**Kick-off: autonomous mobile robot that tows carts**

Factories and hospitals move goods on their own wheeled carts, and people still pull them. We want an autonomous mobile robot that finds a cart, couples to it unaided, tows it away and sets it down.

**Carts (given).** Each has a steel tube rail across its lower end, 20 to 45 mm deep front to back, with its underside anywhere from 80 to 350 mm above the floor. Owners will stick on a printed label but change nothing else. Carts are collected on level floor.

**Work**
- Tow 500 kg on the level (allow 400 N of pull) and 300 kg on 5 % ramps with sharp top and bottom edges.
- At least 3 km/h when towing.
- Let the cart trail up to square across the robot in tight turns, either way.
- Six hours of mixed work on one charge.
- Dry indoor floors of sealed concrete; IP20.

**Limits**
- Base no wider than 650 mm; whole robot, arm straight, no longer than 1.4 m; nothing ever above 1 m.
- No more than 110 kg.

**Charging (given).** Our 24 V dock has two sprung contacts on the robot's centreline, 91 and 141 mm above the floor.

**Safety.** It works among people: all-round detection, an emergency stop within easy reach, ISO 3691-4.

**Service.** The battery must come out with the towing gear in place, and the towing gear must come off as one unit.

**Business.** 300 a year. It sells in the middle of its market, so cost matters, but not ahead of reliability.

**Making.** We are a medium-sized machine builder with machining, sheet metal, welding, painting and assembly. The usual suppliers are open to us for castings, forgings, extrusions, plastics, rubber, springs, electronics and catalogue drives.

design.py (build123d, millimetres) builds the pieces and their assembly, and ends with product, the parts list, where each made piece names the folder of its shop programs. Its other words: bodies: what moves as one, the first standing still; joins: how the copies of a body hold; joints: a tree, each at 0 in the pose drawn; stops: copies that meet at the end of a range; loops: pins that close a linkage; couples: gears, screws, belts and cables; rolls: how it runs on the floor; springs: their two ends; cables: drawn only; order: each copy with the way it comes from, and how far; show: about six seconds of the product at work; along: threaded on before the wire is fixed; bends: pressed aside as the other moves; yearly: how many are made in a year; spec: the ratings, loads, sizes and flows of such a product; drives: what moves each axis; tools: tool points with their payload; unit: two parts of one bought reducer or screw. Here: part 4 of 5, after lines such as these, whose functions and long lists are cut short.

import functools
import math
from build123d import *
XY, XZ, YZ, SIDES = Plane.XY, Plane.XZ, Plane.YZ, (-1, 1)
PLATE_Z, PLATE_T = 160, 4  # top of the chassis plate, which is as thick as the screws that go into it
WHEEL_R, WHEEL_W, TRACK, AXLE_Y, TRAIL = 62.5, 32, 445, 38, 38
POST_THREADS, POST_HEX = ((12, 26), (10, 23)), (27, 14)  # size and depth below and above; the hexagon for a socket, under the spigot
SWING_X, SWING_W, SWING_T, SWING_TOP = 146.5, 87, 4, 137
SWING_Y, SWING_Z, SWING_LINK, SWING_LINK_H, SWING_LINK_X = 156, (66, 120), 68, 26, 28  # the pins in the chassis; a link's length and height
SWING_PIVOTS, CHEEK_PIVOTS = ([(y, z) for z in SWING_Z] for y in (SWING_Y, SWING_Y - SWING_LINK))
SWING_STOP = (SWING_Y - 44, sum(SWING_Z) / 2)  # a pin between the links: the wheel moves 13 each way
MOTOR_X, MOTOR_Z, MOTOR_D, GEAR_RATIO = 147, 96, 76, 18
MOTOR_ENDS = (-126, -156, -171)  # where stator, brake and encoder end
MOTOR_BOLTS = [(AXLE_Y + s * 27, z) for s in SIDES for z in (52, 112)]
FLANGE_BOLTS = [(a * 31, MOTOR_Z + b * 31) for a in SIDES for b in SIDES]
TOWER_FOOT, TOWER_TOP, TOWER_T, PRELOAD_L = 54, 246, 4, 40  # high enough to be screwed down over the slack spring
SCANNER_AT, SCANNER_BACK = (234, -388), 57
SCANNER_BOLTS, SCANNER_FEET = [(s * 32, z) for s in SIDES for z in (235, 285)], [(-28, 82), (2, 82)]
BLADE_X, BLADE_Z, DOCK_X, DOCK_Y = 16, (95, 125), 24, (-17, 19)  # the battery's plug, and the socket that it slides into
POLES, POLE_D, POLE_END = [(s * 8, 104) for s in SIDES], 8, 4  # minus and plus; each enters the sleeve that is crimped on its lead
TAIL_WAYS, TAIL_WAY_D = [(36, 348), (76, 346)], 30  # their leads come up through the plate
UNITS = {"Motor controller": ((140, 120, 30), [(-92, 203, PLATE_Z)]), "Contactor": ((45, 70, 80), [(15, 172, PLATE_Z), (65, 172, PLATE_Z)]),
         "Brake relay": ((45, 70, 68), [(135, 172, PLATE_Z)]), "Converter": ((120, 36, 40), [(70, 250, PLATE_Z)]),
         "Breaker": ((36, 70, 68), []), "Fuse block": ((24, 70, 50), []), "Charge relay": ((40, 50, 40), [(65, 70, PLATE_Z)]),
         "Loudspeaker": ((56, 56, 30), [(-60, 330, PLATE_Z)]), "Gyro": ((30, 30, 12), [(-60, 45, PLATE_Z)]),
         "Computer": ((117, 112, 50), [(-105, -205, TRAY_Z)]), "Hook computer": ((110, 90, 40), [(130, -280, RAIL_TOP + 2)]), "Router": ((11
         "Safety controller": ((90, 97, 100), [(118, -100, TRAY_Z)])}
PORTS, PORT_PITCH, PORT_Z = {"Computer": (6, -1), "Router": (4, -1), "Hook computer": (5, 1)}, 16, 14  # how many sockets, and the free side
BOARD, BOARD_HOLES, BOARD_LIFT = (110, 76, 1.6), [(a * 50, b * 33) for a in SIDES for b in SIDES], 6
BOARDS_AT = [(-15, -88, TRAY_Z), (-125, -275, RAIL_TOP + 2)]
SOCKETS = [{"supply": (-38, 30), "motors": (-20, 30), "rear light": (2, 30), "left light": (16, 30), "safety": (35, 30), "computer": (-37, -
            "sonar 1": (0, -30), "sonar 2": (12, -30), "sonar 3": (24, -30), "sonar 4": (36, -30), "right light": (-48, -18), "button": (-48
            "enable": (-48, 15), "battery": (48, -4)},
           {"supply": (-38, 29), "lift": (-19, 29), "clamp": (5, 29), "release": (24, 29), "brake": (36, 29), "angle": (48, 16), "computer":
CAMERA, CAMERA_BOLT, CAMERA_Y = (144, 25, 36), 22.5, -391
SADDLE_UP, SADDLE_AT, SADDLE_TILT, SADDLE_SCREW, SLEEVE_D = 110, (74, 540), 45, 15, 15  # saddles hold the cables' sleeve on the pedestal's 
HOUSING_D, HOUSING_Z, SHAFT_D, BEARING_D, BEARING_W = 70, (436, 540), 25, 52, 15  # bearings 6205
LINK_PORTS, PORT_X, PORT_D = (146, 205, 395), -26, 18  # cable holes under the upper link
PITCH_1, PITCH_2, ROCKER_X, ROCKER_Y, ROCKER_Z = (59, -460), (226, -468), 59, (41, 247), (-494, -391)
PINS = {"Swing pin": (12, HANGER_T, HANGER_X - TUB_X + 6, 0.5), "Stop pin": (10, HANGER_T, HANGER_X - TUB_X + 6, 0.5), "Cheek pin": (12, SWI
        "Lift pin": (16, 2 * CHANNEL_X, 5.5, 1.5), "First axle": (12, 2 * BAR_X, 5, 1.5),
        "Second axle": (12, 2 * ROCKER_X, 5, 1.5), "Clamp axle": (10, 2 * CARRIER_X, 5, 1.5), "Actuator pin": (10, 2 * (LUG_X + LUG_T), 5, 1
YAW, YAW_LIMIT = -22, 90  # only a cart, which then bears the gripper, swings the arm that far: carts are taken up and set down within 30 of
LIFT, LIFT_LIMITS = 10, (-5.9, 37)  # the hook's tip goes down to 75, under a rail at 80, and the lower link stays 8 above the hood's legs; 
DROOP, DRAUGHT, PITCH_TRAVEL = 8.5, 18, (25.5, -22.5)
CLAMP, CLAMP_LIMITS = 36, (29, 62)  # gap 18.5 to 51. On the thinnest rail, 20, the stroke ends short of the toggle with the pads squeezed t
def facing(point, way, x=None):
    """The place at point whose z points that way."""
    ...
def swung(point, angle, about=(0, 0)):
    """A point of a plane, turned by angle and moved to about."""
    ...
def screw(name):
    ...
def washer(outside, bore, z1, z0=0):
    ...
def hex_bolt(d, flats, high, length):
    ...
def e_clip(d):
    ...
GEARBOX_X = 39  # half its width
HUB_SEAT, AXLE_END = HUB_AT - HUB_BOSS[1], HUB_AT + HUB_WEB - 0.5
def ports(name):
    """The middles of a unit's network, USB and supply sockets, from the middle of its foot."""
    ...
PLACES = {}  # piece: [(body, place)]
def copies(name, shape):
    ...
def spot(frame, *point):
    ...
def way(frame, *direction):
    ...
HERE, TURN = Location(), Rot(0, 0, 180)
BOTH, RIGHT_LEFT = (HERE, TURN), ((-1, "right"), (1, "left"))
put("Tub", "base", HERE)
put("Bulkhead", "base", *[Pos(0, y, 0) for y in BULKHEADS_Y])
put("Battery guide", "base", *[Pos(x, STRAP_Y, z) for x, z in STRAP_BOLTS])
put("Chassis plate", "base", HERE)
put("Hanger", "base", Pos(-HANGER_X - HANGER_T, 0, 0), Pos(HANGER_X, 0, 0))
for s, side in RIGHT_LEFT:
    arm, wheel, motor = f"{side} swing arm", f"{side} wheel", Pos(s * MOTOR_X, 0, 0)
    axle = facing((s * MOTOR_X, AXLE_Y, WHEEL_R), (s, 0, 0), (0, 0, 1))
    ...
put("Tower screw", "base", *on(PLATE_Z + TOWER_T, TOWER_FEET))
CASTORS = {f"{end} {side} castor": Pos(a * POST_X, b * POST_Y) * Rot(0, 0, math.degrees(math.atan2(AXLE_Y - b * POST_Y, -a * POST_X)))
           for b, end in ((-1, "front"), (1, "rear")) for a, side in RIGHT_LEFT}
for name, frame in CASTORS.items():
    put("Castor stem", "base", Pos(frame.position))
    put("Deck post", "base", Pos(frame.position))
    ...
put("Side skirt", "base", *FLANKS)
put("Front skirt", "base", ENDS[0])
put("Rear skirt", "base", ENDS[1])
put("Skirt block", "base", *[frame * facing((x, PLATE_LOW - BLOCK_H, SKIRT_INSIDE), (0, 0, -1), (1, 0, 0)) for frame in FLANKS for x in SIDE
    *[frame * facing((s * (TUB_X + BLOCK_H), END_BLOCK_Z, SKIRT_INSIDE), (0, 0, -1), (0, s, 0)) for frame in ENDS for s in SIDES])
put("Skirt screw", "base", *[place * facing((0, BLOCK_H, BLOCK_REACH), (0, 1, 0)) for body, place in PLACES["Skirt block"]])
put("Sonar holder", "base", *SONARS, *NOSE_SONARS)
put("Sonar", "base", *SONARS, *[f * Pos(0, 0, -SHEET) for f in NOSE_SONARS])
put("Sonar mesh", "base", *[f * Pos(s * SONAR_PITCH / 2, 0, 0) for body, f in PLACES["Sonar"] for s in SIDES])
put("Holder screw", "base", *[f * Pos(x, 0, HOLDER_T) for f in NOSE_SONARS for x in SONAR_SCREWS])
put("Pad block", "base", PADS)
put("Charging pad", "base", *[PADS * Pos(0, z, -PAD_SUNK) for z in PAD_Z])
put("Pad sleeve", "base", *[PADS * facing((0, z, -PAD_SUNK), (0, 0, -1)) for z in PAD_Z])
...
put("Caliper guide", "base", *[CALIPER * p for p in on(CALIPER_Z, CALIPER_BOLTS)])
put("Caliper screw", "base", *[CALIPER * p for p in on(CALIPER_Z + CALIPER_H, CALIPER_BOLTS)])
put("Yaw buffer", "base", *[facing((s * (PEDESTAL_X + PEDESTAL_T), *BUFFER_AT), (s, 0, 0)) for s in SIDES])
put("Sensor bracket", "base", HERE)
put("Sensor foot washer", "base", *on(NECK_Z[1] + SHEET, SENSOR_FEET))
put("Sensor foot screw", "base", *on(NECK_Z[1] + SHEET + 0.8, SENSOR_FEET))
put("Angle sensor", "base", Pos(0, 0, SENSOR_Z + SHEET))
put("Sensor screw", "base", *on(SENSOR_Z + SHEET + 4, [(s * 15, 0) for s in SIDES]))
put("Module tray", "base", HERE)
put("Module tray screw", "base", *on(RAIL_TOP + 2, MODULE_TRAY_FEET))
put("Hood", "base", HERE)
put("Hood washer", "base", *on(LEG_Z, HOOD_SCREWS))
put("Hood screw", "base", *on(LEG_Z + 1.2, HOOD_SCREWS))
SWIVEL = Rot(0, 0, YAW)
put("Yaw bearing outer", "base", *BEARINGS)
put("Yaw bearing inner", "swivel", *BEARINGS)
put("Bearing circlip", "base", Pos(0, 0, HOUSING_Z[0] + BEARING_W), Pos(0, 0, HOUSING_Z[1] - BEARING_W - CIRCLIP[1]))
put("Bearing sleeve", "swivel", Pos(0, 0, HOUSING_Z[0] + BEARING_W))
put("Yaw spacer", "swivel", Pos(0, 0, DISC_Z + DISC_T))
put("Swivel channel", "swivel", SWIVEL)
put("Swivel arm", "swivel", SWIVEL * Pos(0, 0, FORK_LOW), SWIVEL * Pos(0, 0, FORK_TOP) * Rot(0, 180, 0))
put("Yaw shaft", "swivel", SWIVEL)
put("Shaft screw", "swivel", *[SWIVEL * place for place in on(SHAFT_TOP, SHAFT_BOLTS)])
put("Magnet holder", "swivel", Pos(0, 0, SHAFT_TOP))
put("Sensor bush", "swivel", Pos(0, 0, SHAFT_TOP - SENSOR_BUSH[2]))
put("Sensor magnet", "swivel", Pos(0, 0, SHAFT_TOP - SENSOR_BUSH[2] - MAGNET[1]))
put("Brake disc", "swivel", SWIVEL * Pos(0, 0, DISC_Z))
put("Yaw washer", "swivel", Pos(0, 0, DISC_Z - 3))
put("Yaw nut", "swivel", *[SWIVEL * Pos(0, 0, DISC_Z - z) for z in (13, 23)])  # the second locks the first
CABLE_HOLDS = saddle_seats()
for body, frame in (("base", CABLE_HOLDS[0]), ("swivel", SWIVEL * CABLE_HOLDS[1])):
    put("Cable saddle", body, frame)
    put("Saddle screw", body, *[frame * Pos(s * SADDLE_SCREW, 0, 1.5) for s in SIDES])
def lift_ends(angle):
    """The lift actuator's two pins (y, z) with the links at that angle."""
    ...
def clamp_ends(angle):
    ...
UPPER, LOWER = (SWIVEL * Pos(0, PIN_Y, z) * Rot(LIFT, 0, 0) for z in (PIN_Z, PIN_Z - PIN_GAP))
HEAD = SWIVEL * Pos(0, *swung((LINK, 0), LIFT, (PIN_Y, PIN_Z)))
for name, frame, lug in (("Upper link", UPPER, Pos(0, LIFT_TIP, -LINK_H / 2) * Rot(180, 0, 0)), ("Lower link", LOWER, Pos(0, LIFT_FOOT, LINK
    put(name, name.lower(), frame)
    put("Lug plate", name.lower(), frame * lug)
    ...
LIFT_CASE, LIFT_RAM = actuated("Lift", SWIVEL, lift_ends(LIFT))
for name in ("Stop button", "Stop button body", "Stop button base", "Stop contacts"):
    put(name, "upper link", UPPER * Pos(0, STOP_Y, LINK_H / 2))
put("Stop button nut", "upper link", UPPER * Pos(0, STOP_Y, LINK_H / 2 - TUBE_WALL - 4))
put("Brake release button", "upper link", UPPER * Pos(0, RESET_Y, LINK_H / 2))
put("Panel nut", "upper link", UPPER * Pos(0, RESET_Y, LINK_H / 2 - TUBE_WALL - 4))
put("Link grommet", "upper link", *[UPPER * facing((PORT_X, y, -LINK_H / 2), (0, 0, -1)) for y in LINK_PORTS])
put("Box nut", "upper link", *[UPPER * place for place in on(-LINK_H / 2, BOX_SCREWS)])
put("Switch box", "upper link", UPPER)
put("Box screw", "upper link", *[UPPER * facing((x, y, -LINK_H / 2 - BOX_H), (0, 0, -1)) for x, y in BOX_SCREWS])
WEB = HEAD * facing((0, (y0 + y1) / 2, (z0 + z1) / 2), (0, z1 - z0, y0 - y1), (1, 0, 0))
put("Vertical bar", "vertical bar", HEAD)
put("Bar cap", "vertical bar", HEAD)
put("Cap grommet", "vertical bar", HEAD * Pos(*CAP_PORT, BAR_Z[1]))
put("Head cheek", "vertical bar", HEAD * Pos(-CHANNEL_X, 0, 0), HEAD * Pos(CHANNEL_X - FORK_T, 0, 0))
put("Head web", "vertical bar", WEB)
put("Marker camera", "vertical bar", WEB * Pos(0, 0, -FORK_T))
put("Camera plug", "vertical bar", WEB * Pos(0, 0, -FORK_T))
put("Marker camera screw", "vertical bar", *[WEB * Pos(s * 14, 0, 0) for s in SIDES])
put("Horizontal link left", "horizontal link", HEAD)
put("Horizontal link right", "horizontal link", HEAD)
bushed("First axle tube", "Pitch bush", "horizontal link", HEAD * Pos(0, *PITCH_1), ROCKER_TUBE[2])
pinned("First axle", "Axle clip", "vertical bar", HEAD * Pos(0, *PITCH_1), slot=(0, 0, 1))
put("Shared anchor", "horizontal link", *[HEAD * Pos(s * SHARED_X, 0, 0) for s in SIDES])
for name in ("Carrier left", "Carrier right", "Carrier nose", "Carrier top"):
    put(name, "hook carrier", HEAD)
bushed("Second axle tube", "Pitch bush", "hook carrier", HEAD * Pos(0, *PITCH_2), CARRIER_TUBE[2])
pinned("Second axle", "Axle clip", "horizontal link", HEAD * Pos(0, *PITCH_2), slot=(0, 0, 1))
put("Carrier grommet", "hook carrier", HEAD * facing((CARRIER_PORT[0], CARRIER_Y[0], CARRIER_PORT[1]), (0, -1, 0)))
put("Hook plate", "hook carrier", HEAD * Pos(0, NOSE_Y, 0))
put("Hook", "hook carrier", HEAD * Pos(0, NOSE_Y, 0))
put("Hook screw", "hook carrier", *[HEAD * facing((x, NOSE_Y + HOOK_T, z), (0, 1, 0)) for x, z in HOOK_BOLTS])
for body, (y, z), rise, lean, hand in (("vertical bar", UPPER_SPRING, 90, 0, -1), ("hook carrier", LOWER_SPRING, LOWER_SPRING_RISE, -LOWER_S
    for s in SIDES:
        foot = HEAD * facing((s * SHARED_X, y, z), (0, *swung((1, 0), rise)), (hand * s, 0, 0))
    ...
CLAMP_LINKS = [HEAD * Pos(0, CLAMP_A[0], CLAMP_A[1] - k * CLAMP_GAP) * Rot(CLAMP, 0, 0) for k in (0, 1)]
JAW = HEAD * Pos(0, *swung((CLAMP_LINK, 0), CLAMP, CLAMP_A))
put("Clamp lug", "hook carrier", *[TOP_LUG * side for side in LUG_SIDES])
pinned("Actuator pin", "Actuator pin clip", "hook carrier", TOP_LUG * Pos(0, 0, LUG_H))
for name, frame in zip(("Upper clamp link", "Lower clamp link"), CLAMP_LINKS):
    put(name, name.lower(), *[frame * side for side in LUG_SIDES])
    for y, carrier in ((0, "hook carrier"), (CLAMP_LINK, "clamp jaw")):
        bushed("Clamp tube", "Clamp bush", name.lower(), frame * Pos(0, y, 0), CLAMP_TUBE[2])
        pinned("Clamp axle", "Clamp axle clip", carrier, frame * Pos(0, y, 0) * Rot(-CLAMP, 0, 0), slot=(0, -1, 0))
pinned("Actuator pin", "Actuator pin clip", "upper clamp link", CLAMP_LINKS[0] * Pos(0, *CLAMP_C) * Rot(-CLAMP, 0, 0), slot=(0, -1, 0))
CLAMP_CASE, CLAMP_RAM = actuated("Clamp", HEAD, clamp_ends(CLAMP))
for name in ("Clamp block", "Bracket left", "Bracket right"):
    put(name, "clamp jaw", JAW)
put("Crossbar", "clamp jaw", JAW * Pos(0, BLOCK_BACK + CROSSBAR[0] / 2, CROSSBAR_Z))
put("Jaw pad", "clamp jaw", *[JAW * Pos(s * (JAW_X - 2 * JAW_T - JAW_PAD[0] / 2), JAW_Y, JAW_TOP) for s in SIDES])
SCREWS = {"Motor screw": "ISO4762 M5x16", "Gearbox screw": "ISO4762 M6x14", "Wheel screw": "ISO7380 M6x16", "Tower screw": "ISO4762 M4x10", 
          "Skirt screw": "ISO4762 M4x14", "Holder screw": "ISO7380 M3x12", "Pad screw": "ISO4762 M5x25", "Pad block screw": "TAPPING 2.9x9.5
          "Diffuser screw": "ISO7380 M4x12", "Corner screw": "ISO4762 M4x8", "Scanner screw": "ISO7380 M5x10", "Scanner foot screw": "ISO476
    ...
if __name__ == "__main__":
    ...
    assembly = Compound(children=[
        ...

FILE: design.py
        *copies("Yaw bearing outer", washer(BEARING_D, 33.8, BEARING_W)),  # Yaw bearing outer
        *copies("Yaw bearing inner", washer(33.6, SHAFT_D, BEARING_W)),  # Yaw bearing inner
        *copies("Swing pin clip", e_clip(12)),  # Swing pin clip
        *copies("Cheek pin clip", e_clip(12)),  # Cheek pin clip
        *copies("Stop pin clip", e_clip(10)),  # Stop pin clip
        *copies("Axle clip", e_clip(12)),  # Axle clip
        *copies("Lift pin clip", e_clip(16)),  # Lift pin clip
        *copies("Actuator pin clip", e_clip(10)),  # Actuator pin clip
        *copies("Clamp axle clip", e_clip(10)),  # Clamp axle clip
        *copies("Motor screw", screw(SCREWS["Motor screw"])),  # Motor screw
        *copies("Gearbox screw", screw(SCREWS["Gearbox screw"])),  # Gearbox screw
        *copies("Wheel screw", screw(SCREWS["Wheel screw"])),  # Wheel screw
        *copies("Tower screw", screw(SCREWS["Tower screw"])),  # Tower screw
        *copies("Skirt screw", screw(SCREWS["Skirt screw"])),  # Skirt screw
        *copies("Holder screw", screw(SCREWS["Holder screw"])),  # Holder screw
        *copies("Pad screw", screw(SCREWS["Pad screw"])),  # Pad screw
        *copies("Pad block screw", screw(SCREWS["Pad block screw"])),  # Pad block screw
        *copies("Diffuser screw", screw(SCREWS["Diffuser screw"])),  # Diffuser screw
        *copies("Corner screw", screw(SCREWS["Corner screw"])),  # Corner screw
        *copies("Scanner screw", screw(SCREWS["Scanner screw"])),  # Scanner screw
        *copies("Scanner foot screw", screw(SCREWS["Scanner foot screw"])),  # Scanner foot screw
        *copies("Camera screw", screw(SCREWS["Camera screw"])),  # Camera screw
        *copies("Camera foot screw", screw(SCREWS["Camera foot screw"])),  # Camera foot screw
        *copies("Strap screw", screw(SCREWS["Strap screw"])),  # Strap screw
        *copies("Battery socket screw", screw(SCREWS["Battery socket screw"])),  # Battery socket screw
        *copies("Tray screw", screw(SCREWS["Tray screw"])),  # Tray screw
        *copies("Module tray screw", screw(SCREWS["Module tray screw"])),  # Module tray screw
        *copies("Cage screw", screw(SCREWS["Cage screw"])),  # Cage screw
        *copies("Unit screw", screw(SCREWS["Unit screw"])),  # Unit screw
        *copies("Board screw", screw(SCREWS["Board screw"])),  # Board screw
        *copies("Deck bolt", screw(SCREWS["Deck bolt"])),  # Deck bolt
        *copies("Caliper screw", screw(SCREWS["Caliper screw"])),  # Caliper screw
        *copies("Sensor foot screw", screw(SCREWS["Sensor foot screw"])),  # Sensor foot screw
        *copies("Sensor screw", screw(SCREWS["Sensor screw"])),  # Sensor screw
        *copies("Hood screw", screw(SCREWS["Hood screw"])),  # Hood screw
        *copies("Shaft screw", screw(SCREWS["Shaft screw"])),  # Shaft screw
        *copies("Box screw", screw(SCREWS["Box screw"])),  # Box screw
        *copies("Saddle screw", screw(SCREWS["Saddle screw"])),  # Saddle screw
        *copies("Marker camera screw", screw(SCREWS["Marker camera screw"])),  # Marker camera screw
        *copies("Hook screw", screw(SCREWS["Hook screw"])),  # Hook screw
        *copies("Preload screw", hex_bolt(8, 13, 5.3, PRELOAD_L)),  # Preload screw
        *copies("Connector foot screw", screw(SCREWS["Connector foot screw"])),  # Connector foot screw
        *copies("Socket screw", screw(SCREWS["Socket screw"])),  # Socket screw
    ])

# ======================================================================== the product

STEEL, GALVANISED, ALUMINIUM, ABS, POM = "mild steel S235", "galvanised steel DX51D", "aluminium 6061-T6", "ABS", "acetal (POM)"
GREY, AMBER, BLACK, LIGHT, ZINC = "#4f575e plastic", "#e08f45 plastic", "black plastic", "light grey plastic", "zinc steel"
CHASSIS, DARK, ARM = "#a9b0b5 paint", "#26282b paint", "#8f959a paint"
MOTOR, GEARBOX = "brushless motor 24 V 350 W 3000 rpm with hand-release spring brake and two-output encoder", "right-angle worm gearbox 18:1, sealed ball bearings, lip seals"
CASTOR, SCANNER, SONAR = "swivel castor 125 x 32 with M12 stem and hexagon neck, 100 kg", "safety laser scanner 270 degrees, 24 V 8 W", "ultrasonic range sensor 5 V"
STOP, BUSH = "emergency stop button 22 mm, two channels, 24 V", "flanged polymer plain bearing {} x {} x 12"
LIFT_ACTUATOR = "linear actuator 24 V 60 W, 2500 N, 7 mm/s, stroke 100, self-locking, with end switches, position feedback and M12 socket"
CLAMP_ACTUATOR = "in-line linear actuator 24 V 30 W, 1500 N, 6 mm/s, stroke 45, self-locking, with end switches, position feedback and M12 socket"
YAW_BRAKE, DECK_CONNECTOR = "floating spring-applied caliper brake 24 V 10 W, 15 Nm on a 120 disc", "rectangular connector size 6B with locking lever, 12 poles 10 A and RJ45"
ISOLATOR = "battery isolator 24 V 100 A with two M8 studs, M22 barrel and a removable knob for lock-out"
COARSE = {3: 0.5, 4: 0.7, 5: 0.8, 6: 1, 8: 1.25, 10: 1.5, 12: 1.75}


def made(material, finish, *names):
    return {name: {"folder": name.lower().replace(" ", "_"), "material": material, "finish": finish} for name in names}


def bought(name, finish, material, grams, threads=None):
    return {"bought": name, "finish": finish, "material": material, "grams": grams, **({"threads": threads} if threads else {})}


def tapped(d, start, run, pitch=None, male=False):
    return {"male": male, "d": d, "pitch": pitch or COARSE[d], "from": start, "to": tuple(Vector(start) + Vector(run))}


PANEL_THREAD = [tapped(19, (0, 0, 0), (0, 0, -26), 1, male=True)]
PIECES = {
    **made(ABS, GREY, "Upper cover", "Side skirt", "Front skirt", "Rear skirt", "Skirt block"),
    **made(ABS, "white plastic", "Hood"),
    **made("acrylic", AMBER, "Side diffuser", "End diffuser"),
    **made(ABS, BLACK, "Corner housing"),
    **made(ABS, LIGHT, "Sonar holder", "Switch box"),
    **made(POM, BLACK, "Pad block", "Spring seat"),
    **made("copper", "nickel", "Charging pad"),
    **made(STEEL, CHASSIS, "Tub", "Bulkhead", "Battery guide", "Chassis plate", "Hanger"),
    **made(STEEL, DARK, "Swing cheek", "Swing bridge", "Swing link", "Swing tube", "Cheek tube", "Scanner bracket"),
    **made(STEEL, ZINC, "Spring tower", "Bearing sleeve", "Yaw spacer", "Brake disc", "Upper clamp link", "Lower clamp link", "Clamp tube", "Hook plate"),
    **made(GALVANISED, ZINC, "Camera bracket", "Battery strap", "Electronics tray", "Power cage", "Module tray", "Sensor bracket", "Connector bracket"),
    **made(ALUMINIUM, "aluminium", "Deck post", "Wheel hub", "Magnet holder"),
    **made("TPU", "#3f8fd6 plastic", "Wheel tread"),
    **made("spring steel", ZINC, "Drive spring", "Return spring"),
    **made("steel C45", ZINC, "Swing pin", "Stop pin", "Cheek pin", "Lift pin", "First axle", "Second axle", "Clamp axle", "Actuator pin", "Yaw shaft"),
    **made("wear steel 450 HB", ZINC, "Hook"),
    **made("FR4", "green plastic", "Interface board", "Driver board"),
    **made(STEEL, ARM, "Frame rail", "Cross tube", "Ballast plate", "Frame tab", "Hood boss", "Pedestal cheek", "Pedestal back", "Yaw stop", "Brake shelf", "Yaw housing", "Swivel channel", "Swivel arm",
           "Upper link", "Lower link", "Link eye", "Lug plate", "Actuator lug", "Head cheek", "Head web", "Vertical bar", "Bar cap", "Horizontal link left",
           "Horizontal link right", "First axle tube", "Second axle tube", "Shared anchor", "Spring anchor", "Carrier left", "Carrier right", "Carrier nose",
           "Carrier top", "Clamp lug", "Clamp block", "Crossbar", "Bracket left", "Bracket right"),
    "Worm": bought(GEARBOX, "steel", STEEL, 100),
    "Gearbox": bought(GEARBOX, "aluminium", ALUMINIUM, 1250, [tapped(6, (s * GEARBOX_X, y, z), (-s * 12, 0, 0)) for s in SIDES for y, z in MOTOR_BOLTS] + [tapped(5, (x, -10, z), (0, 10, 0)) for x, z in FLANGE_BOLTS]),
    "Motor stator": bought(MOTOR, DARK, STEEL, 1600),
    "Motor rotor": bought(MOTOR, "steel", STEEL, 700),
    "Motor brake": bought(MOTOR, ZINC, STEEL, 550),
    "Motor encoder": bought(MOTOR, BLACK, ABS, 40),
    "Output shaft": bought(GEARBOX, "steel", STEEL, 660, [tapped(6, (0, 0, AXLE_END), (0, 0, -16))]),
    "Wheel key": bought("parallel key DIN 6885 A 6x6x32", "steel", "steel C45", 9),
    "Wheel washer": bought("shaft end washer 6.6 x 28 x 3", ZINC, STEEL, 14),
    "Swing bush": bought(BUSH.format(12, 14), BLACK, POM, 1),
    "Cheek bush": bought(BUSH.format(12, 14), BLACK, POM, 1),
    "Pitch bush": bought(BUSH.format(12, 14), BLACK, POM, 1),
    "Lift bush": bought(BUSH.format(16, 18), BLACK, POM, 1.3),
    "Clamp bush": bought(BUSH.format(10, 12), BLACK, POM, 0.8),
    "Sensor bush": bought("polymer plain bearing 16 x 18 x 5", BLACK, POM, 0.4),
    "Castor stem": bought(CASTOR, ZINC, STEEL, 170, [tapped(12, (0, 0, PLATE_Z - 0.5), (0, 0, POST_THREADS[0][1] - 2.5), male=True)]),
    "Castor fork": bought(CASTOR, "#2b2d30 plastic", "PA6-GF30", 380),
    "Castor wheel": bought(CASTOR, BLACK, "PA6", 230),
    "Castor tyre": bought(CASTOR, "#5a5e62 plastic", "TPU", 130),
    "Scanner body": bought(SCANNER, "yellow paint", ALUMINIUM, 950, [tapped(5, (x, SCANNER_BACK, z), (0, -9, 0)) for x, z in SCANNER_BOLTS]),
    "Scanner optics": bought(SCANNER, BLACK, "PC", 250),
    "Depth camera": bought("depth camera, USB 5 V 2 W", BLACK, ALUMINIUM, 110, [tapped(4, (s * CAMERA_BOLT, *start), run) for s in SIDES for start, run in (((0, 0), (0, -8, 0)), ((-CAMERA[1] / 2, -CAMERA[2] / 2), (0, 0, 8)))]),
    "Marker camera": bought("marker camera, 24 V 2 W, network on an M12 socket at its side", BLACK, ALUMINIUM, 40,
                            [tapped(3, (s * 14, 0, 0), (0, 0, -7)) for s in SIDES] + [tapped(12, (-28, 0, -10), (9, 0, 0), 1, male=True)]),
    "Camera plug": bought("angled M12 plug with coupling nut, 8 poles, moulded on its cordset", BLACK, "TPU", 14, [tapped(12, (-20, 0, -10), (-8, 0, 0), 1)]),
    "Sonar": bought(SONAR, "aluminium", ALUMINIUM, 9),
    "Sonar mesh": bought(SONAR, BLACK, ABS, 0.5),
    "Side LED strip": bought("self-adhesive RGB LED strip 24 V 6 W, 620 long", "white plastic", "silicone", 18),
    "End LED strip": bought("self-adhesive RGB LED strip 24 V 3 W, 313 long", "white plastic", "silicone", 9),
    "Reset button": bought("lit push button 19 mm, 24 V", "#f2d24b plastic", "PC", 20, PANEL_THREAD),
    "Power button": bought("lit push button 19 mm, 24 V", "#1f7fe0 plastic", "PC", 20, PANEL_THREAD),
    "Brake release button": bought("push button 19 mm, 24 V", BLACK, "PC", 20, PANEL_THREAD),
    "Charge socket": bought("charging socket 19 mm, 3 poles, 30 V 16 A", BLACK, "PA6-GF30", 22, PANEL_THREAD),
    "Push switch": bought("key switch 19 mm, run and push, two channels, 24 V", BLACK, "PA6-GF30", 35, PANEL_THREAD),
    "Isolator": bought(ISOLATOR, BLACK, "PA6-GF30", 110, [tapped(22, (0, 0, 7), (0, 0, -10), 1, male=True)]),
    "Isolator knob": bought(ISOLATOR, "red plastic", "PA6-GF30", 5),
    "Isolator nut": bought("ring nut M22x1, 27 across", BLACK, "PA6-GF30", 2, [tapped(22, (0, 0, 0), (0, 0, 4), 1)]),
    "Panel nut": bought("ring nut M19x1", BLACK, "PA6-GF30", 1, [tapped(19, (0, 0, 0), (0, 0, 4), 1)]),
    "Stop button": bought(STOP, "red plastic", "PA6-GF30", 20),
    "Stop button body": bought(STOP, BLACK, "PA6-GF30", 25, [tapped(22, (0, 0, 2), (0, 0, -9), 1, male=True)]),
    "Stop contacts": bought(STOP, BLACK, "PA6-GF30", 35),
    "Stop button base": bought(STOP, "yellow plastic", "PA6-GF30", 7),
    "Stop button nut": bought("ring nut M22x1", BLACK, "PA6-GF30", 2, [tapped(22, (0, 0, 0), (0, 0, 4), 1)]),
    "Battery": bought("lithium NMC battery 24 V 40 Ah with 100 A fuse, protection circuit, thermistor, RS-485 and drawer plug", BLACK, ABS, 8000),
    "Battery socket": bought("floating drawer socket, two poles of 120 A and four signal poles", LIGHT, "PA6-GF30", 150),
    "Jaw pad": bought("polyurethane strip 90 Shore A, 14 x 80 x 5", "#8f959a plastic", "TPU", 7),
    "Plate grommet": bought("rubber grommet for a 30 hole in 4 mm", "black rubber", "rubber EPDM", 2),
    "Battery pad": bought("self-adhesive foam pad 24 x 120 x 6", "black rubber", "foam", 3),
    "Battery buffer": bought("self-adhesive foam pad 40 x 40 x 8", "black rubber", "foam", 2),
    "Post foam": bought("foam washer 20 x 30 x 4", "black rubber", "foam", 0.3),
    "Front edge trim": bought("edge trim with steel clip core for 1 mm sheet, 390 long", "black rubber", "rubber EPDM", 10),
    "Rear edge trim": bought("edge trim with steel clip core for 1 mm sheet, 160 long", "black rubber", "rubber EPDM", 4),
    "Deck socket": bought(DECK_CONNECTOR, LIGHT, ALUMINIUM, 130),
    "Deck plug": bought(DECK_CONNECTOR, LIGHT, ALUMINIUM, 170),
    "Fuse block": bought("fuse block 24 V, two 10 A fuses and one of 2 A, with negative bar", BLACK, "PA6-GF30", 70),
    "Charge relay": bought("charger-sensing relay 24 V with 20 A fuse and signal contact", BLACK, "PA6-GF30", 90),
    "Hood washer": bought("large washer ISO 7093, 5.3 x 15 x 1.2", ZINC, STEEL, 1.5),
    "Pad sleeve": bought("nickel-plated brass spacer sleeve 5.3 x 8 x 16", "nickel", "brass C360", 3.8),
    "Carrier grommet": bought("rubber grommet for a 12 hole in 3 mm", "black rubber", "rubber EPDM", 0.6),
    "Motor controller": bought("two-channel brushless motor controller 24 V 2 x 40 A with logic supply and precharge", "aluminium", ALUMINIUM, 450),
    "Contactor": bought("safety contactor 24 V 100 A with mirror contact, coil 5 W", LIGHT, "PA6-GF30", 430),
    "Breaker": bought("circuit breaker 24 V 80 A", "white plastic", "PA6-GF30", 220),
    "Brake relay": bought("two-channel safety relay 24 V 2 W, two paths of two force-guided contacts in series, 3 A, with feedback contact", "yellow plastic", "PA6-GF30", 200),
    "Converter": bought("DC converter 24 V to 24 V 150 W, stabilised, with remote enable", "aluminium", ALUMINIUM, 350),
    "Computer": bought("mini computer 24 V 25 W", "#30343a paint", ALUMINIUM, 600),
    "Hook computer": bought("mini computer 24 V 15 W", "#30343a paint", ALUMINIUM, 450),
    "Router": bought("dual-band wireless router 24 V 7 W", "white plastic", ABS, 230),
    "Safety controller": bought("safety controller 24 V 6 W with speed monitor for two encoders and network port", "yellow plastic", "PC", 480),
    "Loudspeaker": bought("loudspeaker 8 ohm 3 W", BLACK, ABS, 110),
    "Gyro": bought("gyro and accelerometer unit, USB 5 V 0.5 W", BLACK, ALUMINIUM, 20),
    "Brake caliper": bought(YAW_BRAKE, DARK, ALUMINIUM, 370),
    "Caliper guide": bought(YAW_BRAKE, "steel", STEEL, 7),
    "Angle sensor": bought("absolute magnetic angle sensor 5 V, 12 bit", BLACK, ALUMINIUM, 25),
    "Bearing circlip": bought("internal circlip DIN 472 52 x 2", "blackened steel", "spring steel", 7) | {"flexible": True},
    "Yaw buffer": bought("rubber buffer 15 x 20 with M4 stud", "black rubber", "rubber NR", 7, [tapped(4, (0, 0, 0), (0, 0, -6), male=True)]),
    "Eye screw": bought("spring anchor eye screw M5 x 33", ZINC, STEEL, 8, [tapped(5, (0, 0, 6), (0, 0, -33), male=True)]),
    "Link grommet": bought("rubber grommet for an 18 hole in 2 mm", "black rubber", "rubber EPDM", 1),
    "Cap grommet": bought("rubber grommet for an 18 hole in 8 mm", "black rubber", "rubber EPDM", 1),
    "Cable saddle": bought("cable clamp saddle for a 15 sleeve", BLACK, "PA6", 2),
    "Box nut": bought("knurled press-in nut M4, 6 x 8", ZINC, STEEL, 1, [tapped(4, (0, 0, 0), (0, 0, 8))]),
    "Lift actuator": bought(LIFT_ACTUATOR, "aluminium", ALUMINIUM, 1050),
    "Lift actuator collar": bought(LIFT_ACTUATOR, BLACK, POM, 10),
    "Lift actuator rod": bought(LIFT_ACTUATOR, "stainless steel", "stainless steel 304", 220),
    "Clamp actuator": bought(CLAMP_ACTUATOR, "aluminium", ALUMINIUM, 480),
    "Clamp actuator collar": bought(CLAMP_ACTUATOR, BLACK, POM, 12),
    "Clamp actuator rod": bought(CLAMP_ACTUATOR, "stainless steel", "stainless steel 304", 110),
    **{name: {"bought": size} for name, size in {**SCREWS,
        "Tray nut": "CLINCH M4", "Wheel lock washer": "DIN137 M6", "Preload nut": "ISO4035 M8", "Pad washer": "ISO7089 M5", "Sensor foot washer": "ISO7089 M4", "Deck washer": "ISO7089 M10",
        "Yaw washer": "ISO7089 M20", "Yaw nut": "ISO4035 M20x1.5", "Eye nut": "ISO4032 M5", "Standoff": "STANDOFF M3x8", "Sensor magnet": "MAGNET 6x3",
        "Heel pad": "FOOT 10x3", "Yaw bearing outer": "BEARING 6205", "Yaw bearing inner": "BEARING 6205", "Swing pin clip": "DIN6799 9",
        "Cheek pin clip": "DIN6799 9", "Stop pin clip": "DIN6799 8", "Axle clip": "DIN6799 9", "Lift pin clip": "DIN6799 12", "Actuator pin clip": "DIN6799 8",
        "Clamp axle clip": "DIN6799 8"}.items()},
    "Diffuser screw": {"bought": SCREWS["Diffuser screw"], "finish": ZINC},
}


def named(*words):
    """Copies by name: "Tub" is every copy of that piece, "Hanger-2" one, "Unit screw-3:8" a run of them."""
    out = []
    for word in words:
        name, _, which = word.rpartition("-") if word[-1].isdigit() else (word, "", f"1:{len(PLACES.get(word, ()))}")
        first, _, last = which.partition(":")
        out += [word] if word[0] == "@" else [f"{name}-{k}" for k in range(int(first), int(last or first) + 1)]
    return out


def joined(how, *pairs):
    """Joins each pair of names copy by copy; the shorter run is shared evenly among the longer one."""
    out = []
    for a, b in pairs:
        a, b = sorted((named(a), named(b)), key=len)
        out += [[other, a[k * len(a) // len(b)], how] for k, other in enumerate(b)]
    return out

JOINS = [
    # MIG fillet and butt welds, made in jigs before coating
    *joined("weld", ("Bulkhead", "Tub"), ("Battery guide", "Tub"), ("Chassis plate", "Tub"), ("Hanger", "Chassis plate"), ("Swing cheek", "Swing bridge"), ("Swing tube", "Swing link"), ("Cheek tube", "Swing link"),
            ("Cross tube-1", "Frame rail"), ("Cross tube-2", "Frame rail"), ("Ballast plate", "Frame rail"), ("Frame tab-1:2", "Frame rail"), ("Frame tab-3:4", "Frame rail"), ("Hood boss", "Frame rail"),
            ("Pedestal cheek", "Cross tube-1"), ("Pedestal cheek", "Cross tube-2"), ("Pedestal back", "Pedestal cheek"), ("Yaw stop", "Pedestal cheek"), ("Yaw housing", "Pedestal cheek"), ("Brake shelf", "Cross tube-2"),
            ("Swivel arm", "Swivel channel"), ("Link eye-1:2", "Upper link"), ("Link eye-3:4", "Lower link"), ("Actuator lug-1:2", "Upper link"), ("Actuator lug-3:4", "Lower link"),
            ("Lug plate-1", "Upper link"), ("Lug plate-2", "Lower link"), ("Actuator lug-1:4", "Lug plate"),
            ("Bar cap", "Vertical bar"), ("Head cheek", "Vertical bar"), ("Head cheek", "Bar cap"), ("Head web", "Head cheek"), ("Head web", "Bar cap"), ("Spring anchor-1:2", "Vertical bar"),
            ("Horizontal link left", "Horizontal link right"), ("First axle tube", "Horizontal link left"), ("First axle tube", "Horizontal link right"), ("Shared anchor", "First axle tube"),
            ("Carrier left", "Carrier right"), ("Carrier nose", "Carrier left"), ("Carrier nose", "Carrier right"), ("Carrier top", "Carrier left"), ("Carrier top", "Carrier right"),
            ("Second axle tube", "Carrier left"), ("Second axle tube", "Carrier right"), ("Clamp lug-1", "Carrier right"), ("Clamp lug-2", "Carrier left"),
            ("Spring anchor-3", "Carrier right"), ("Spring anchor-4", "Carrier left"),
            ("Clamp tube-1", "Upper clamp link"), ("Clamp tube-2", "Upper clamp link"), ("Clamp tube-3", "Lower clamp link"), ("Clamp tube-4", "Lower clamp link"),
            ("Hook", "Hook plate"), ("Crossbar", "Clamp block"), ("Bracket left", "Crossbar"), ("Bracket right", "Crossbar")),
    # The trays' nuts and standoffs are clinched
    *joined("press", ("Swing bush", "Swing tube"), ("Cheek bush", "Cheek tube"), ("Sensor bush", "Magnet holder"), ("Lift bush", "Link eye"), ("Pitch bush-1:2", "First axle tube"), ("Pitch bush-3:4", "Second axle tube"), ("Clamp bush", "Clamp tube"),
            ("Tray nut-1:8", "Electronics tray"), ("Tray nut-9:10", "Module tray"), ("Standoff-1:4", "Electronics tray"), ("Standoff-5:8", "Module tray"),
            ("Yaw bearing outer", "Yaw housing"), ("Wheel key", "Output shaft"), ("Box nut", "Upper link")),
    # ABS to ABS with solvent cement, the blocks while they are screwed to the chassis; the sonars with a bead of silicone, which peels off; strips and pads by their own adhesive, the jaw pads with polyurethane glue
    *joined("glue", ("Skirt block-1:8", "Side skirt"), ("Skirt block-9:10", "Front skirt"), ("Skirt block-11:12", "Rear skirt"), ("Sonar holder-1:2", "Front skirt"),
            ("Sonar", "Sonar holder"), ("Battery pad", "Battery strap"), ("Battery buffer-1:4", "Chassis plate"), ("Battery buffer-5:6", "Bulkhead-1"), ("Magnet holder", "Yaw shaft"),
            ("Side LED strip", "Chassis plate"), ("End LED strip", "Chassis plate"), ("Sensor magnet", "Magnet holder"), ("Heel pad", "Spring anchor-3:4"),
            ("Jaw pad-1", "Bracket right"), ("Jaw pad-2", "Bracket left")),
    *joined("overmould", ("Wheel tread", "Wheel hub")),
    *joined("clamp", ("Front edge trim", "Power cage"), ("Rear edge trim", "Power cage")),
    *joined("snap", ("Link grommet", "Upper link"), ("Cap grommet", "Bar cap"), ("Carrier grommet", "Carrier right"), ("Plate grommet", "Chassis plate"), ("Isolator knob", "Isolator"), ("Bearing circlip", "Yaw housing")),
]

BODIES = {"base": []}
for name, spots in PLACES.items():
    for k, (body, place) in enumerate(spots):
        BODIES.setdefault(body, []).append(f"{name}-{k + 1}")

ACROSS = way(SWIVEL, 1, 0, 0)  # the direction of every pin of the arm
STOP_ARM = Vector(SWING_Y - SWING_STOP[0], SWING_STOP[1] - SWING_Z[0])
SWING_TRAVEL = round(math.degrees(math.atan2(STOP_ARM.Y, STOP_ARM.X) - math.asin((SWING_LINK_H + PINS["Stop pin"][0]) / 2 / STOP_ARM.length)), 1)


def hinge(name, parent, body, at, axis=ACROSS, **more):
    return {"name": name, "type": "hinge", "on": parent, "moves": body, "at": at, "axis": axis, **more}


def stroke(name, case, ends, drawn, limits):
    """An actuator's slide, over the lengths that it has between the limits of what it moves."""
    lengths = sorted(round(math.dist(*ends(angle)) - math.dist(*ends(drawn)), 1) for angle in limits)
    return {"name": name, "type": "slide", "on": f"{name} actuator", "moves": f"{name} rod", "at": spot(case, 0, 120, 0), "axis": way(case, 0, 1, 0), "range": lengths}


JOINTS = [
    *[joint for k, (s, side) in enumerate(RIGHT_LEFT) for joint in (
        hinge(f"{side} suspension", "base", f"{side} upper swing link", (s * SWING_X, *SWING_PIVOTS[1]), (1, 0, 0), range=[-SWING_TRAVEL, SWING_TRAVEL], holds_by="load"),
        hinge(f"{side} lower swing link", "base", f"{side} lower swing link", (s * SWING_X, *SWING_PIVOTS[0]), (1, 0, 0), range=[-SWING_TRAVEL, SWING_TRAVEL], holds_by="load"),
        hinge(f"{side} swing arm", f"{side} upper swing link", f"{side} swing arm", (s * SWING_X, *CHEEK_PIVOTS[1]), (1, 0, 0), range=[-SWING_TRAVEL, SWING_TRAVEL], holds_by="load"),
        hinge(f"{side} wheel", f"{side} swing arm", f"{side} wheel", (s * TRACK / 2, AXLE_Y, WHEEL_R), (1, 0, 0)),
        hinge(f"{side} rotor", f"{side} swing arm", f"{side} rotor", (s * MOTOR_X, -80, MOTOR_Z), (0, 1, 0)))],
    *[joint for name, frame in CASTORS.items() for joint in (
        hinge(name, "base", name, spot(frame, 0, 0, 140), (0, 0, 1)), hinge(name + " wheel", name, name + " wheel", spot(frame, 0, TRAIL, WHEEL_R), way(frame, 1, 0, 0)))],
    hinge("yaw", "base", "swivel", (0, 0, sum(HOUSING_Z) / 2), (0, 0, 1), range=[-YAW_LIMIT - YAW, YAW_LIMIT - YAW], holds_by="load"),  # a cart turns it; without one the caliper holds it
    hinge("upper link", "swivel", "upper link", spot(UPPER, 0, 0, 0)),
    hinge("lower link", "swivel", "lower link", spot(LOWER, 0, 0, 0)),
    hinge("head", "upper link", "vertical bar", spot(HEAD, 0, 0, 0)),
    hinge("lift actuator", "lower link", "lift actuator", spot(LIFT_CASE, 0, 0, 0)),
    stroke("lift", LIFT_CASE, lift_ends, LIFT, LIFT_LIMITS),
    # The cart's rail moves both pitch joints, in opposite senses; without it they fall to their stops
    hinge("first pitch", "vertical bar", "horizontal link", spot(HEAD, 0, *PITCH_1), range=[-DROOP, PITCH_TRAVEL[0]], after={"second pitch": -DRAUGHT}, holds_by="load"),
    hinge("second pitch", "horizontal link", "hook carrier", spot(HEAD, 0, *PITCH_2), range=[PITCH_TRAVEL[1], DROOP], holds_by="load"),
    hinge("upper clamp link", "hook carrier", "upper clamp link", spot(CLAMP_LINKS[0], 0, 0, 0)),
    hinge("lower clamp link", "hook carrier", "lower clamp link", spot(CLAMP_LINKS[1], 0, 0, 0)),
    hinge("clamp jaw", "upper clamp link", "clamp jaw", spot(JAW, 0, 0, 0)),
    hinge("clamp actuator", "hook carrier", "clamp actuator", spot(CLAMP_CASE, 0, 0, 0)),
    stroke("clamp", CLAMP_CASE, clamp_ends, CLAMP, CLAMP_LIMITS),
]

UP, DOWN, FORE, AFT, LEFT, RIGHT = (0, 0, 1), (0, 0, -1), (0, -1, 0), (0, 1, 0), (1, 0, 0), (-1, 0, 0)
ARM_LEFT, ARM_RIGHT, ARM_AFT, ARM_FORE = (way(SWIVEL, *d) for d in (LEFT, RIGHT, AFT, FORE))


def step(words, source=None, travel=60):
    """One step that puts the copies named, from that side."""
    return [{"put": named(*words.split(", ")), **({"from": source, "travel": travel} if source else {})}]


def each(words, source=(0, 0, 1), travel=40):
    """A step for each copy, which comes from that side of its own frame: a screw, pin or bush along its axis."""
    frames = [(copy, PLACES[copy.rpartition("-")[0]][int(copy.rpartition("-")[2]) - 1][1]) for copy in named(*words.split(", "))]
    return [{"put": [copy], "from": way(frame, *source), "travel": travel} for copy, frame in frames]


def pins(pin, clip):
    return each(pin, travel=150) + each(clip, (-1, 0, 0), 30)


def group(name, *steps):
    return [{"group": name, "steps": sum(steps, [])}]


def drive_group(k, s, side):
    out, pair = (s, 0, 0), f"{2 * k - 1}:{2 * k}"
    links = [part for n in (2 * k - 1, 2 * k) for part in group(
        f"swing link {n}", step(f"Swing tube-{n}"), step(f"Swing link-{2 * n - 1}", RIGHT), step(f"Swing link-{2 * n}", LEFT), step(f"Cheek tube-{n}", out, 100),
        each(f"Swing bush-{2 * n - 1}:{2 * n}, Cheek bush-{2 * n - 1}:{2 * n}"))]
    return [*group(f"{side} wheel", step(f"Wheel hub-{k}"), [{"put": [f"Wheel tread-{k}"], "in_place": "poured"}]),  # it is injected round the hub
            *group(f"{side} gearmotor", step(f"Gearbox-{k}, Worm-{k}, Output shaft-{k}"),
                   step(f"Motor stator-{k}, Motor rotor-{k}, Motor brake-{k}, Motor encoder-{k}", FORE), each(f"Motor screw-{4 * k - 3}:{4 * k}", travel=190)),
            *links,
            *group(f"{side} drive", step(f"Swing bridge-{k}"), step(f"Swing cheek-{pair}", DOWN, 100), step(f"@{side} gearmotor", DOWN, 120), each(f"Gearbox screw-{4 * k - 3}:{4 * k}"),
                   step(f"@swing link {2 * k - 1}", AFT), step(f"@swing link {2 * k}", AFT), pins(f"Cheek pin-{pair}", f"Cheek pin clip-{pair}"),
                   step(f"Wheel key-{k}", UP, 20), step(f"@{side} wheel", out), each(f"Wheel washer-{k}, Wheel lock washer-{k}, Wheel screw-{k}")),
            *step(f"@{side} drive", DOWN, 140)]


def skirt_group(name, skirt, blocks, *more):
    return group(name, step(skirt), each(f"Skirt block-{blocks}"), *more)


def sonar(k):
    return f"Sonar-{k}, Sonar mesh-{2 * k - 1}:{2 * k}"


ORDER = [
    # chassis and running gear
    *step("Tub"), *step("Bulkhead, Battery guide", UP, 120), *step("Chassis plate", UP), *step("Hanger", DOWN, 120),
    *step("Battery buffer-5:6", FORE, 400), *[{"put": [copy], "path": [(0, 0, -10), (0, -330, 0)]} for copy in named("Battery buffer-1:4")], *each("Plate grommet", travel=15),
    *[s for k, (sign, side) in enumerate(RIGHT_LEFT) for s in drive_group(k + 1, sign, side)],
    *pins("Swing pin, Stop pin", "Swing pin clip, Stop pin clip"),
    *each("Sonar holder-3:4"), *each("Holder screw"),
    *[s for k in range(1, 5) for s in step(f"Castor stem-{k}, Castor fork-{k}, Castor wheel-{k}, Castor tyre-{k}", DOWN, 80)],
    *step("Deck post", UP), *step("Post foam", UP),
    *[{"put": named(*sonar(k).split(", ")), "path": [(-s * 20, 0, 0), (0, -60, 0)]} for k, s in ((3, -1), (4, 1))],
    *[s for k in (1, 2) for s in group(f"scanner {k}", step(f"Scanner body-{k}, Scanner optics-{k}"), each(f"Scanner bracket-{k}", AFT), each(f"Scanner screw-{4 * k - 3}:{4 * k}"))],
    *step("@scanner 1", way(SCANNERS[0], *FORE), 120), *step("@scanner 2", way(SCANNERS[1], *FORE), 120), *step("Scanner foot screw", UP, 200),
    # skirts and lights
    *skirt_group("left skirt", "Side skirt-1", "1:4"), *step("@left skirt", LEFT), *skirt_group("right skirt", "Side skirt-2", "5:8"), *step("@right skirt", RIGHT),
    *each("Skirt screw-1:8"),
    *each("Side LED strip, End LED strip, Side diffuser, End diffuser", FORE), *each("Diffuser screw"),
    *step("Corner housing", UP, 90), *step("Corner screw", UP, 70), *each("Reset button, Power button, Charge socket, Push switch"),
    *[{"put": [f"Panel nut-{k}"], "path": [(0, (30, -30)[k > 2], 0), (0, 0, 50)]} for k in range(1, 5)],
    *step("Spring seat-1, Spring seat-3", UP, 80), *step("Drive spring", UP, 80), *step("Spring seat-2, Spring seat-4", UP), *step("Spring tower", UP, 90), *step("Tower screw", UP, 90),
    *[s for k in (1, 2) for s in group(f"preload screw {k}", step(f"Preload screw-{k}"), step(f"Preload nut-{k}", DOWN)) + step(f"@preload screw {k}", UP)],
    # sensors and electrics
    *group("front camera", step("Camera bracket"), step("Depth camera-1", UP), each("Camera screw-1:2")), *step("@front camera", UP, 100), *step("Camera foot screw", UP, 150),
    *step("Battery socket", UP, 100), *step("Battery socket screw", UP),
    {"put": ["Isolator-1"], "path": [(20, 0, 0), (0, 60, 0)]}, *each("Isolator nut", travel=10), *each("Isolator knob", travel=16), *step("Breaker, Fuse block", AFT, 100), *step("Unit screw-25:28", AFT, 100),
    *step("Motor controller, Contactor, Brake relay, Converter, Charge relay, Loudspeaker, Gyro", UP, 100), *step("Unit screw-1:16", UP, 100),
    *group("cage", step("Power cage"), step("Front edge trim, Rear edge trim", DOWN)), *step("@cage", UP, 120), *step("Cage screw", UP, 120),
    *group("base electronics", step("Electronics tray"), step("Standoff-1:4, Tray nut-1:8", DOWN), step("Interface board", UP), step("Board screw-1:4", UP),
           step("Computer, Router, Safety controller", UP), step("Unit screw-17:22", UP, 110),
           step("Connector bracket", UP), step("Connector foot screw", UP, 130), step("Deck socket", UP), step("Socket screw", UP)),
    *step("@base electronics", UP, 200), *step("Tray screw", UP, 200), *step("Upper cover", UP, 150),
    # the gripper
    *group("hook", step("Hook plate"), step("Hook", ARM_AFT)),
    *group("hook carrier", step("Carrier right"), step("Clamp lug-1", ARM_LEFT), step("Carrier left", ARM_LEFT), step("Clamp lug-2", ARM_AFT), step("Carrier nose", ARM_AFT), step("Carrier top", UP),
           step("Second axle tube", ARM_LEFT, 130), step("Spring anchor-3", ARM_RIGHT), step("Spring anchor-4", ARM_LEFT), each("Pitch bush-3:4"), each("Eye screw-3:4"), each("Eye nut-3:4", travel=12), each("Heel pad", DOWN, 15), each("Carrier grommet", travel=15),
           step("@hook", ARM_AFT), each("Hook screw")),
    *[s for k, name in ((1, "Upper clamp link"), (2, "Lower clamp link")) for s in group(
        name.lower(), step(f"Clamp tube-{2 * k - 1}"), step(f"{name}-1", ARM_RIGHT), step(f"{name}-2", ARM_LEFT), step(f"Clamp tube-{2 * k}", ARM_LEFT, 80), each(f"Clamp bush-{4 * k - 3}:{4 * k}"))],
    *group("clamp jaw", step("Clamp block"), step("Crossbar", ARM_AFT), step("Bracket left", ARM_LEFT), step("Bracket right", ARM_RIGHT), step("Jaw pad", ARM_AFT)),
    *group("clamp", step("@hook carrier"), step("@lower clamp link", way(CLAMP_LINKS[1], *AFT), 200), pins("Clamp axle-3", "Clamp axle clip-3"), step("@upper clamp link", way(CLAMP_LINKS[0], *AFT), 200), pins("Clamp axle-1", "Clamp axle clip-1"),
           step("Clamp actuator, Clamp actuator collar, Clamp actuator rod", way(HEAD, 0, 1, 0.2), 150), pins("Actuator pin-3:4", "Actuator pin clip-3:4")),
    *group("horizontal link", step("Horizontal link left"), step("Horizontal link right", ARM_RIGHT), step("Shared anchor", UP, 180), step("First axle tube", ARM_LEFT, 130), each("Pitch bush-1:2"),
           step("@clamp", UP, 200), pins("Second axle", "Axle clip-2"), step("Return spring-3:4", UP, 400),
           step("@clamp jaw", way(HEAD, 0, 1, 0.35), 130), pins("Clamp axle-2, Clamp axle-4", "Clamp axle clip-2, Clamp axle clip-4")),
    *group("gripper", step("Vertical bar"), step("Bar cap", UP), step("Spring anchor-1:2", DOWN, 260), step("Head cheek", UP, 200), step("Head web", way(WEB, *UP)), each("Eye screw-1:2"), step("Cap grommet", UP, 15),
           [{"put": [f"Eye nut-{k}"], "path": [(0, 0, 12), way(HEAD, -s * 25, 0, 0), way(HEAD, 0, 60, 0)]} for k, s in zip((1, 2), SIDES)],
           group("marker camera", step("Marker camera"), each("Camera plug", RIGHT)), step("@marker camera", way(WEB, *DOWN), 70), each("Marker camera screw"), step("Return spring-1:2", DOWN, 220), step("@horizontal link", DOWN, 180), pins("First axle", "Axle clip-1")),
    # the links and the yaw joint
    *group("upper link", step("Upper link"), step("Link eye-1:2", ARM_LEFT, 100), each("Lug plate-1, Actuator lug-1:2"), each("Lift bush-1:4, Link grommet"),
           step("Stop button, Stop button body, Stop button base", way(UPPER, *UP)), each("Brake release button"), each("Box nut, Stop button nut, Panel nut-5, Stop contacts, Switch box", DOWN), each("Box screw")),
    *group("lower link", step("Lower link"), step("Link eye-3:4", ARM_LEFT, 100), each("Lug plate-2, Actuator lug-3:4"), each("Lift bush-5:8")),
    *group("swivel bracket", step("Swivel channel"), step("Swivel arm", ARM_FORE), each("Cable saddle-2, Saddle screw-3:4")),
    *group("hook module", step("Cross tube, Ballast plate"), step("Frame rail-1", RIGHT), step("Frame rail-2", LEFT), step("Frame tab, Hood boss", UP), step("Pedestal cheek", UP), step("Pedestal back", UP, 150),
           step("Yaw stop", AFT, 100), step("Yaw housing", AFT), step("Brake shelf", UP, 40), each("Yaw buffer, Cable saddle-1, Saddle screw-1:2"),
           step("Bearing circlip-1", DOWN, 30), step("Yaw bearing outer-1, Yaw bearing inner-1", DOWN, 100), step("Bearing sleeve", UP, 100),
           step("Bearing circlip-2", UP, 30), step("Yaw bearing outer-2, Yaw bearing inner-2", UP),
           step("@swivel bracket", ARM_AFT, 120), step("Yaw shaft", UP, 220), step("Shaft screw, Magnet holder", UP), step("Sensor magnet", UP), step("Sensor bush", UP),
           step("Yaw spacer", DOWN, 80), step("Brake disc", DOWN, 80), step("Yaw washer", DOWN), each("Yaw nut", DOWN), step("Brake caliper, Caliper guide", way(CALIPER, *FORE), 50), step("Caliper screw", UP, 220),
           group("angle sensor", step("Sensor bracket"), step("Angle sensor", UP), step("Sensor screw", UP)), step("@angle sensor", UP), step("Sensor foot washer", UP), step("Sensor foot screw", UP, 90),
           step("@lower link", ARM_AFT), pins("Lift pin-3", "Lift pin clip-3"), step("Lift actuator, Lift actuator collar, Lift actuator rod", UP), pins("Actuator pin-2", "Actuator pin clip-2"),
           step("@upper link", UP, 100), pins("Lift pin-1, Actuator pin-1", "Lift pin clip-1, Actuator pin clip-1"),
           step("@gripper", ARM_AFT, 100), pins("Lift pin-2, Lift pin-4", "Lift pin clip-2, Lift pin clip-4"),
           group("module electronics", step("Module tray"), step("Standoff-5:8, Tray nut-9:10", DOWN), each("Depth camera-2", FORE), each("Camera screw-3:4"), step("Driver board", UP), step("Board screw-5:8", UP),
                 step("Hook computer", UP), step("Unit screw-23:24", UP)),
           step("@module electronics", UP, 100), step("Module tray screw", UP)),
    # the module is wired and tested by itself; it comes off again with the hood, one plug and four bolts
    *step("@hook module", UP, 300), *step("Deck washer", UP), *step("Deck bolt", UP), *step("Deck plug", UP),
    {"put": ["Hood-1"], "path": [(0, 0, 75), (0, -760, 0)]}, *step("Hood washer", UP), *step("Hood screw", UP),
    # last the battery and the end skirts: with two screws each they open the way to the battery, and to the breaker and fuses
    *step("Battery", FORE, 420), *group("strap", step("Battery strap"), step("Battery pad", AFT)), *step("@strap", FORE, 80), *step("Strap screw", FORE, 80),
    *group("charging pads", step("Pad block"), step("Charging pad", FORE), each("Pad sleeve, Pad washer, Pad screw")),
    *skirt_group("front skirt", "Front skirt", "9:10", step("Sonar holder-1:2", AFT), step(sonar(1), AFT), step(sonar(2), AFT), step("@charging pads", AFT), each("Pad block screw")),
    *step("@front skirt", FORE), *skirt_group("rear skirt", "Rear skirt", "11:12"), *step("@rear skirt", AFT), *each("Skirt screw-9:12"),
]


def cable(d, colour, *runs):
    """Each run is a body, the frame that its points are given in, and the points; points alone lie in the base."""
    runs = runs if isinstance(runs[0][0], str) else [("base", HERE, *runs)]
    return {"d": d, "finish": f"{colour} rubber", "through": [[body, spot(frame, *p)] for body, frame, *points in runs for p in points]}


def plug(k, name):
    """The two points by which a cable leaves a socket of the interface board (k = 0) or the driver board (k = 1)."""
    x, y, z = Vector(BOARDS_AT[k]) + Vector(SOCKETS[k][name])
    return [(x, y, z + BOARD_LIFT + BOARD[2] + rise) for rise in (6, 20)]


def into(k, name):
    return plug(k, name)[::-1]


def jack(name, k):
    """Out of a socket of a computer or the router, along the plug, and up in a bend."""
    (x, y, z), side = Vector(UNITS[name][1][0]) + Vector(ports(name)[k]), PORTS[name][1]
    return [(x, y + side * out, z + rise) for out, rise in ((-9.5, 0), (8, 0), (26, 0), (44, 18), (36, 42))]


def guard(x, row):
    """Down into a terminal of the safety controller's front (-1) or rear (1) row."""
    return [(x, -100 + row * out, z) for out, z in ((60, 320), (45, 312), (42, 293))]


def deck(k):
    """Up into the deck socket; k counts its cables from the middle."""
    return [spot(PLUG, 8 * k + x, 4 * k, z) for x, z in ((28, -46), (4, -34), (0, -12))]


def gland(k):
    """Up out of the deck plug."""
    return [spot(PLUG, *swung((6, 0), 72 * k), z) for z in (84, 104)]


# A braided sleeve takes the arm's five cables over the top of the yaw axis, high above the stops and buffers.
SLEEVE = [*[("base", spot(CABLE_HOLDS[0], 0, y, SLEEVE_D / 2)) for y in (-14, 0, 14)], *[("base", p) for p in ((4, -120, 536), (10, -94, 576), (16, -58, 599), (10, -20, 604))],
          *[("swivel", spot(SWIVEL, *p)) for p in ((-18, 10, 600), (-55, 30, 585))], *[("swivel", spot(SWIVEL * CABLE_HOLDS[1], 0, y, SLEEVE_D / 2)) for y in (-20, -8, 0, 10)]]


def yaw_loop(k):
    """The k-th cable's way through the sleeve."""
    line, runs = [Vector(p) for body, p in SLEEVE], []
    for (body, p), before, after in zip(SLEEVE, line[:1] + line, line[1:] + line[-1:]):
        runs.append((body, facing(p, after - before, (after - before).cross(Vector(UP))), (*swung((4.3, 0), 72 * k), 0)))
    return [("base", CABLE_HOLDS[0], (4 * k - 8, -45, 12)), *runs]


def to_arm(k, socket):
    return [("base", HERE, *plug(1, socket), (-80 + 6 * k, -225, 428)), *yaw_loop(k)]


def to_box(dz, *inside):
    """Round the swivel's flange and into the switch box."""
    return ("swivel", SWIVEL, (-59, 97, 518 + dz), (-46, 107, 512 + dz), (-30, 97, 515 + dz), (-22, 82, 534 + dz)), ("upper link", UPPER, (-20, 16, -24 + dz), (-20, 34, -20 + dz), *inside)


def in_link(dx, dy, port):
    """Past the switch box into the upper link, along inside it, and out at a port."""
    x, y = PORT_X + dx, LINK_PORTS[0] + dy
    return ("upper link", UPPER, (x - 30, 45, -62 + dy), (x - 22, 90, -50 + dy), (x - 14, y - 22, -40 + dy), (x - 2, y - 4, -27), (x, y, -10), (x, y + 5, -1),
            *[(x, along, dy / 2) for along in (y + 14, y + 24, port + dy - 24, port + dy - 14)], (x, port + dy - 5, -1), (x, port + dy, -10), (x, port + dy + 3, -24))


def to_drive(s, side, z, end):
    """Past the spring tower at that height, and down to the motor, with slack for the suspension."""
    return ("base", HERE, (s * 105, 60, z), (s * 105, -20, z), (s * 124, end + 34, z - 4)), (f"{side} swing arm", HERE, (s * MOTOR_X, end + 6, 158), (s * MOTOR_X, end, 134))


def to_motor(s, k, side, end):
    """From the motor controller to a motor's windings (k = 0) or its Hall sensors (k = 1)."""
    x, z = -92 + s * (20 + 10 * k), 192 + 11 * k
    return [("base", HERE, (x, 143, 175), (x, 118, 178), (s * 96, 110, z - 8)), *to_drive(s, side, z, end)]


def from_pole(k):
    """From a pole of the battery out through the back of its socket."""
    return [(POLES[k][0], y, POLES[k][1]) for y in (POLE_END, DOCK_Y[1] + 6)]

def from_tail(k, dx, dy):
    """Up through one of the plate's grommets."""
    return [(TAIL_WAYS[k][0] + dx, TAIL_WAYS[k][1] + dy, z) for z in (150, 166)]


def from_encoder(s, side):
    y = sum(MOTOR_ENDS[1:]) / 2
    return [(f"{side} swing arm", HERE, (s * (MOTOR_X + 13), y, MOTOR_Z + 14), (s * (MOTOR_X + 17), y - 4, 138)), ("base", HERE, (s * 165, y, 176), (s * 166, -125, 199), (s * 162, -48, 200), (s * 156, -22, 205), (s * 150, -14, 226))]


# Supply rails, and what hangs on them:
#   battery 24 V 40 Ah, fused 100 A inside: drawer socket, isolator 100 A, breaker 80 A, two contactors of 100 A in series, motor controller; 16 mm2.
#     The return, also 16 mm2, runs from the minus pole's sleeve to the motor controller; 4 mm2 go on from that terminal to the negative bar.
#     The isolator breaks the plus lead ahead of every other branch. The battery's charge, current and temperature go to the computer on RS-485.
#   charging, 15 A: from the pads or the socket through the charge relay and its 20 A fuse, breaker and isolator. The pads are dead until the relay senses a charger.
#   motor controller, 2 x 40 A: each motor (18 A rated, 32 A peak) on 4 mm2; its Hall sensors on a second cable.
#   wheel brakes, 2 x 0.5 A: from the breaker through a 2 A fuse and the brake relay, which breaks each coil's lead with two contacts in series. They have no other feed.
#     With a flat battery each has a hand release, which springs back.
#   converter 24 V 6 A, from the breaker through a 10 A fuse; a stop leaves it on. The power button starts it, and the interface board holds it on until the computer has shut down.
#     It feeds the motor controller's logic and precharge, the hook computer with its cameras, the driver board's logic, angle sensor and yaw brake (0.4 A),
#     and through the interface board the computer, router, safety controller and scanners.
#   safety controller: inputs from both scanners, both wheel encoders, the contactors' and the brake relay's feedback contacts, the charge relay, the reset button,
#     and two channels each from the stop button and the push switch. Outputs to both contactor coils, which cut the wheels and the actuators, and to both channels of the brake relay.
#     A stop drops all four. With the push switch's key at "push" it keeps the contactors open, and frees the brakes only while the stop button is out and the speed under 0.3 m/s.
#     It watches the speed and picks the scanners' fields by speed and direction; over the network it reports its state, and learns whether a cart is on and when the robot parks. With a cart on, it bars backing up.
#   computer: scans from the data port of each scanner, gyro and front depth camera, all on USB.
#   interface board, 24 V and 5 V: four LED strips, four sonars, loudspeaker, power button and its lamp.
#   driver board's bridges, 24 V 5 A from behind both contactors through a 10 A fuse: lift actuator (3.3 A peak) and clamp actuator (1.8 A); their current tells when they meet the rail.
#     The brake release button switches the yaw brake's coil directly.
# All that goes to the hook module passes the deck connector. The actuators and the marker camera have M12 cordsets, which are drawn through the grommets by their open ends
# and then made off in screw plugs. The red cables and their black returns have one core each
CABLES = [
    cable(8, "red", *from_pole(1), (8, 60, 104), (2, 240, 100), (-6, 304, 98), (-30, 334, 98), (-52, 350, 98), (-58, 355, 98)),  # battery to isolator
    cable(8, "red", (-58, 361, 118), (-44, 368, 114), (-14, 368, 92), (14, 362, 78), (32, 357, 76.5)),  # isolator to breaker
    cable(8, "red", (32, 357, 132.5), *from_tail(0, 0, 4), (50, 338, 192), (112, 312, 198), (143, 285, 192), (146, 250, 200), (128, 224, 218), (102, 200, 234), (100, 166, 244), (88, 146, 240),
          (81, 144, 218)),  # breaker to the first contactor
    cable(8, "red", (61, 200, 218), (58, 202, 238), (41, 203, 248), (24, 202, 238), (21, 200, 218)),
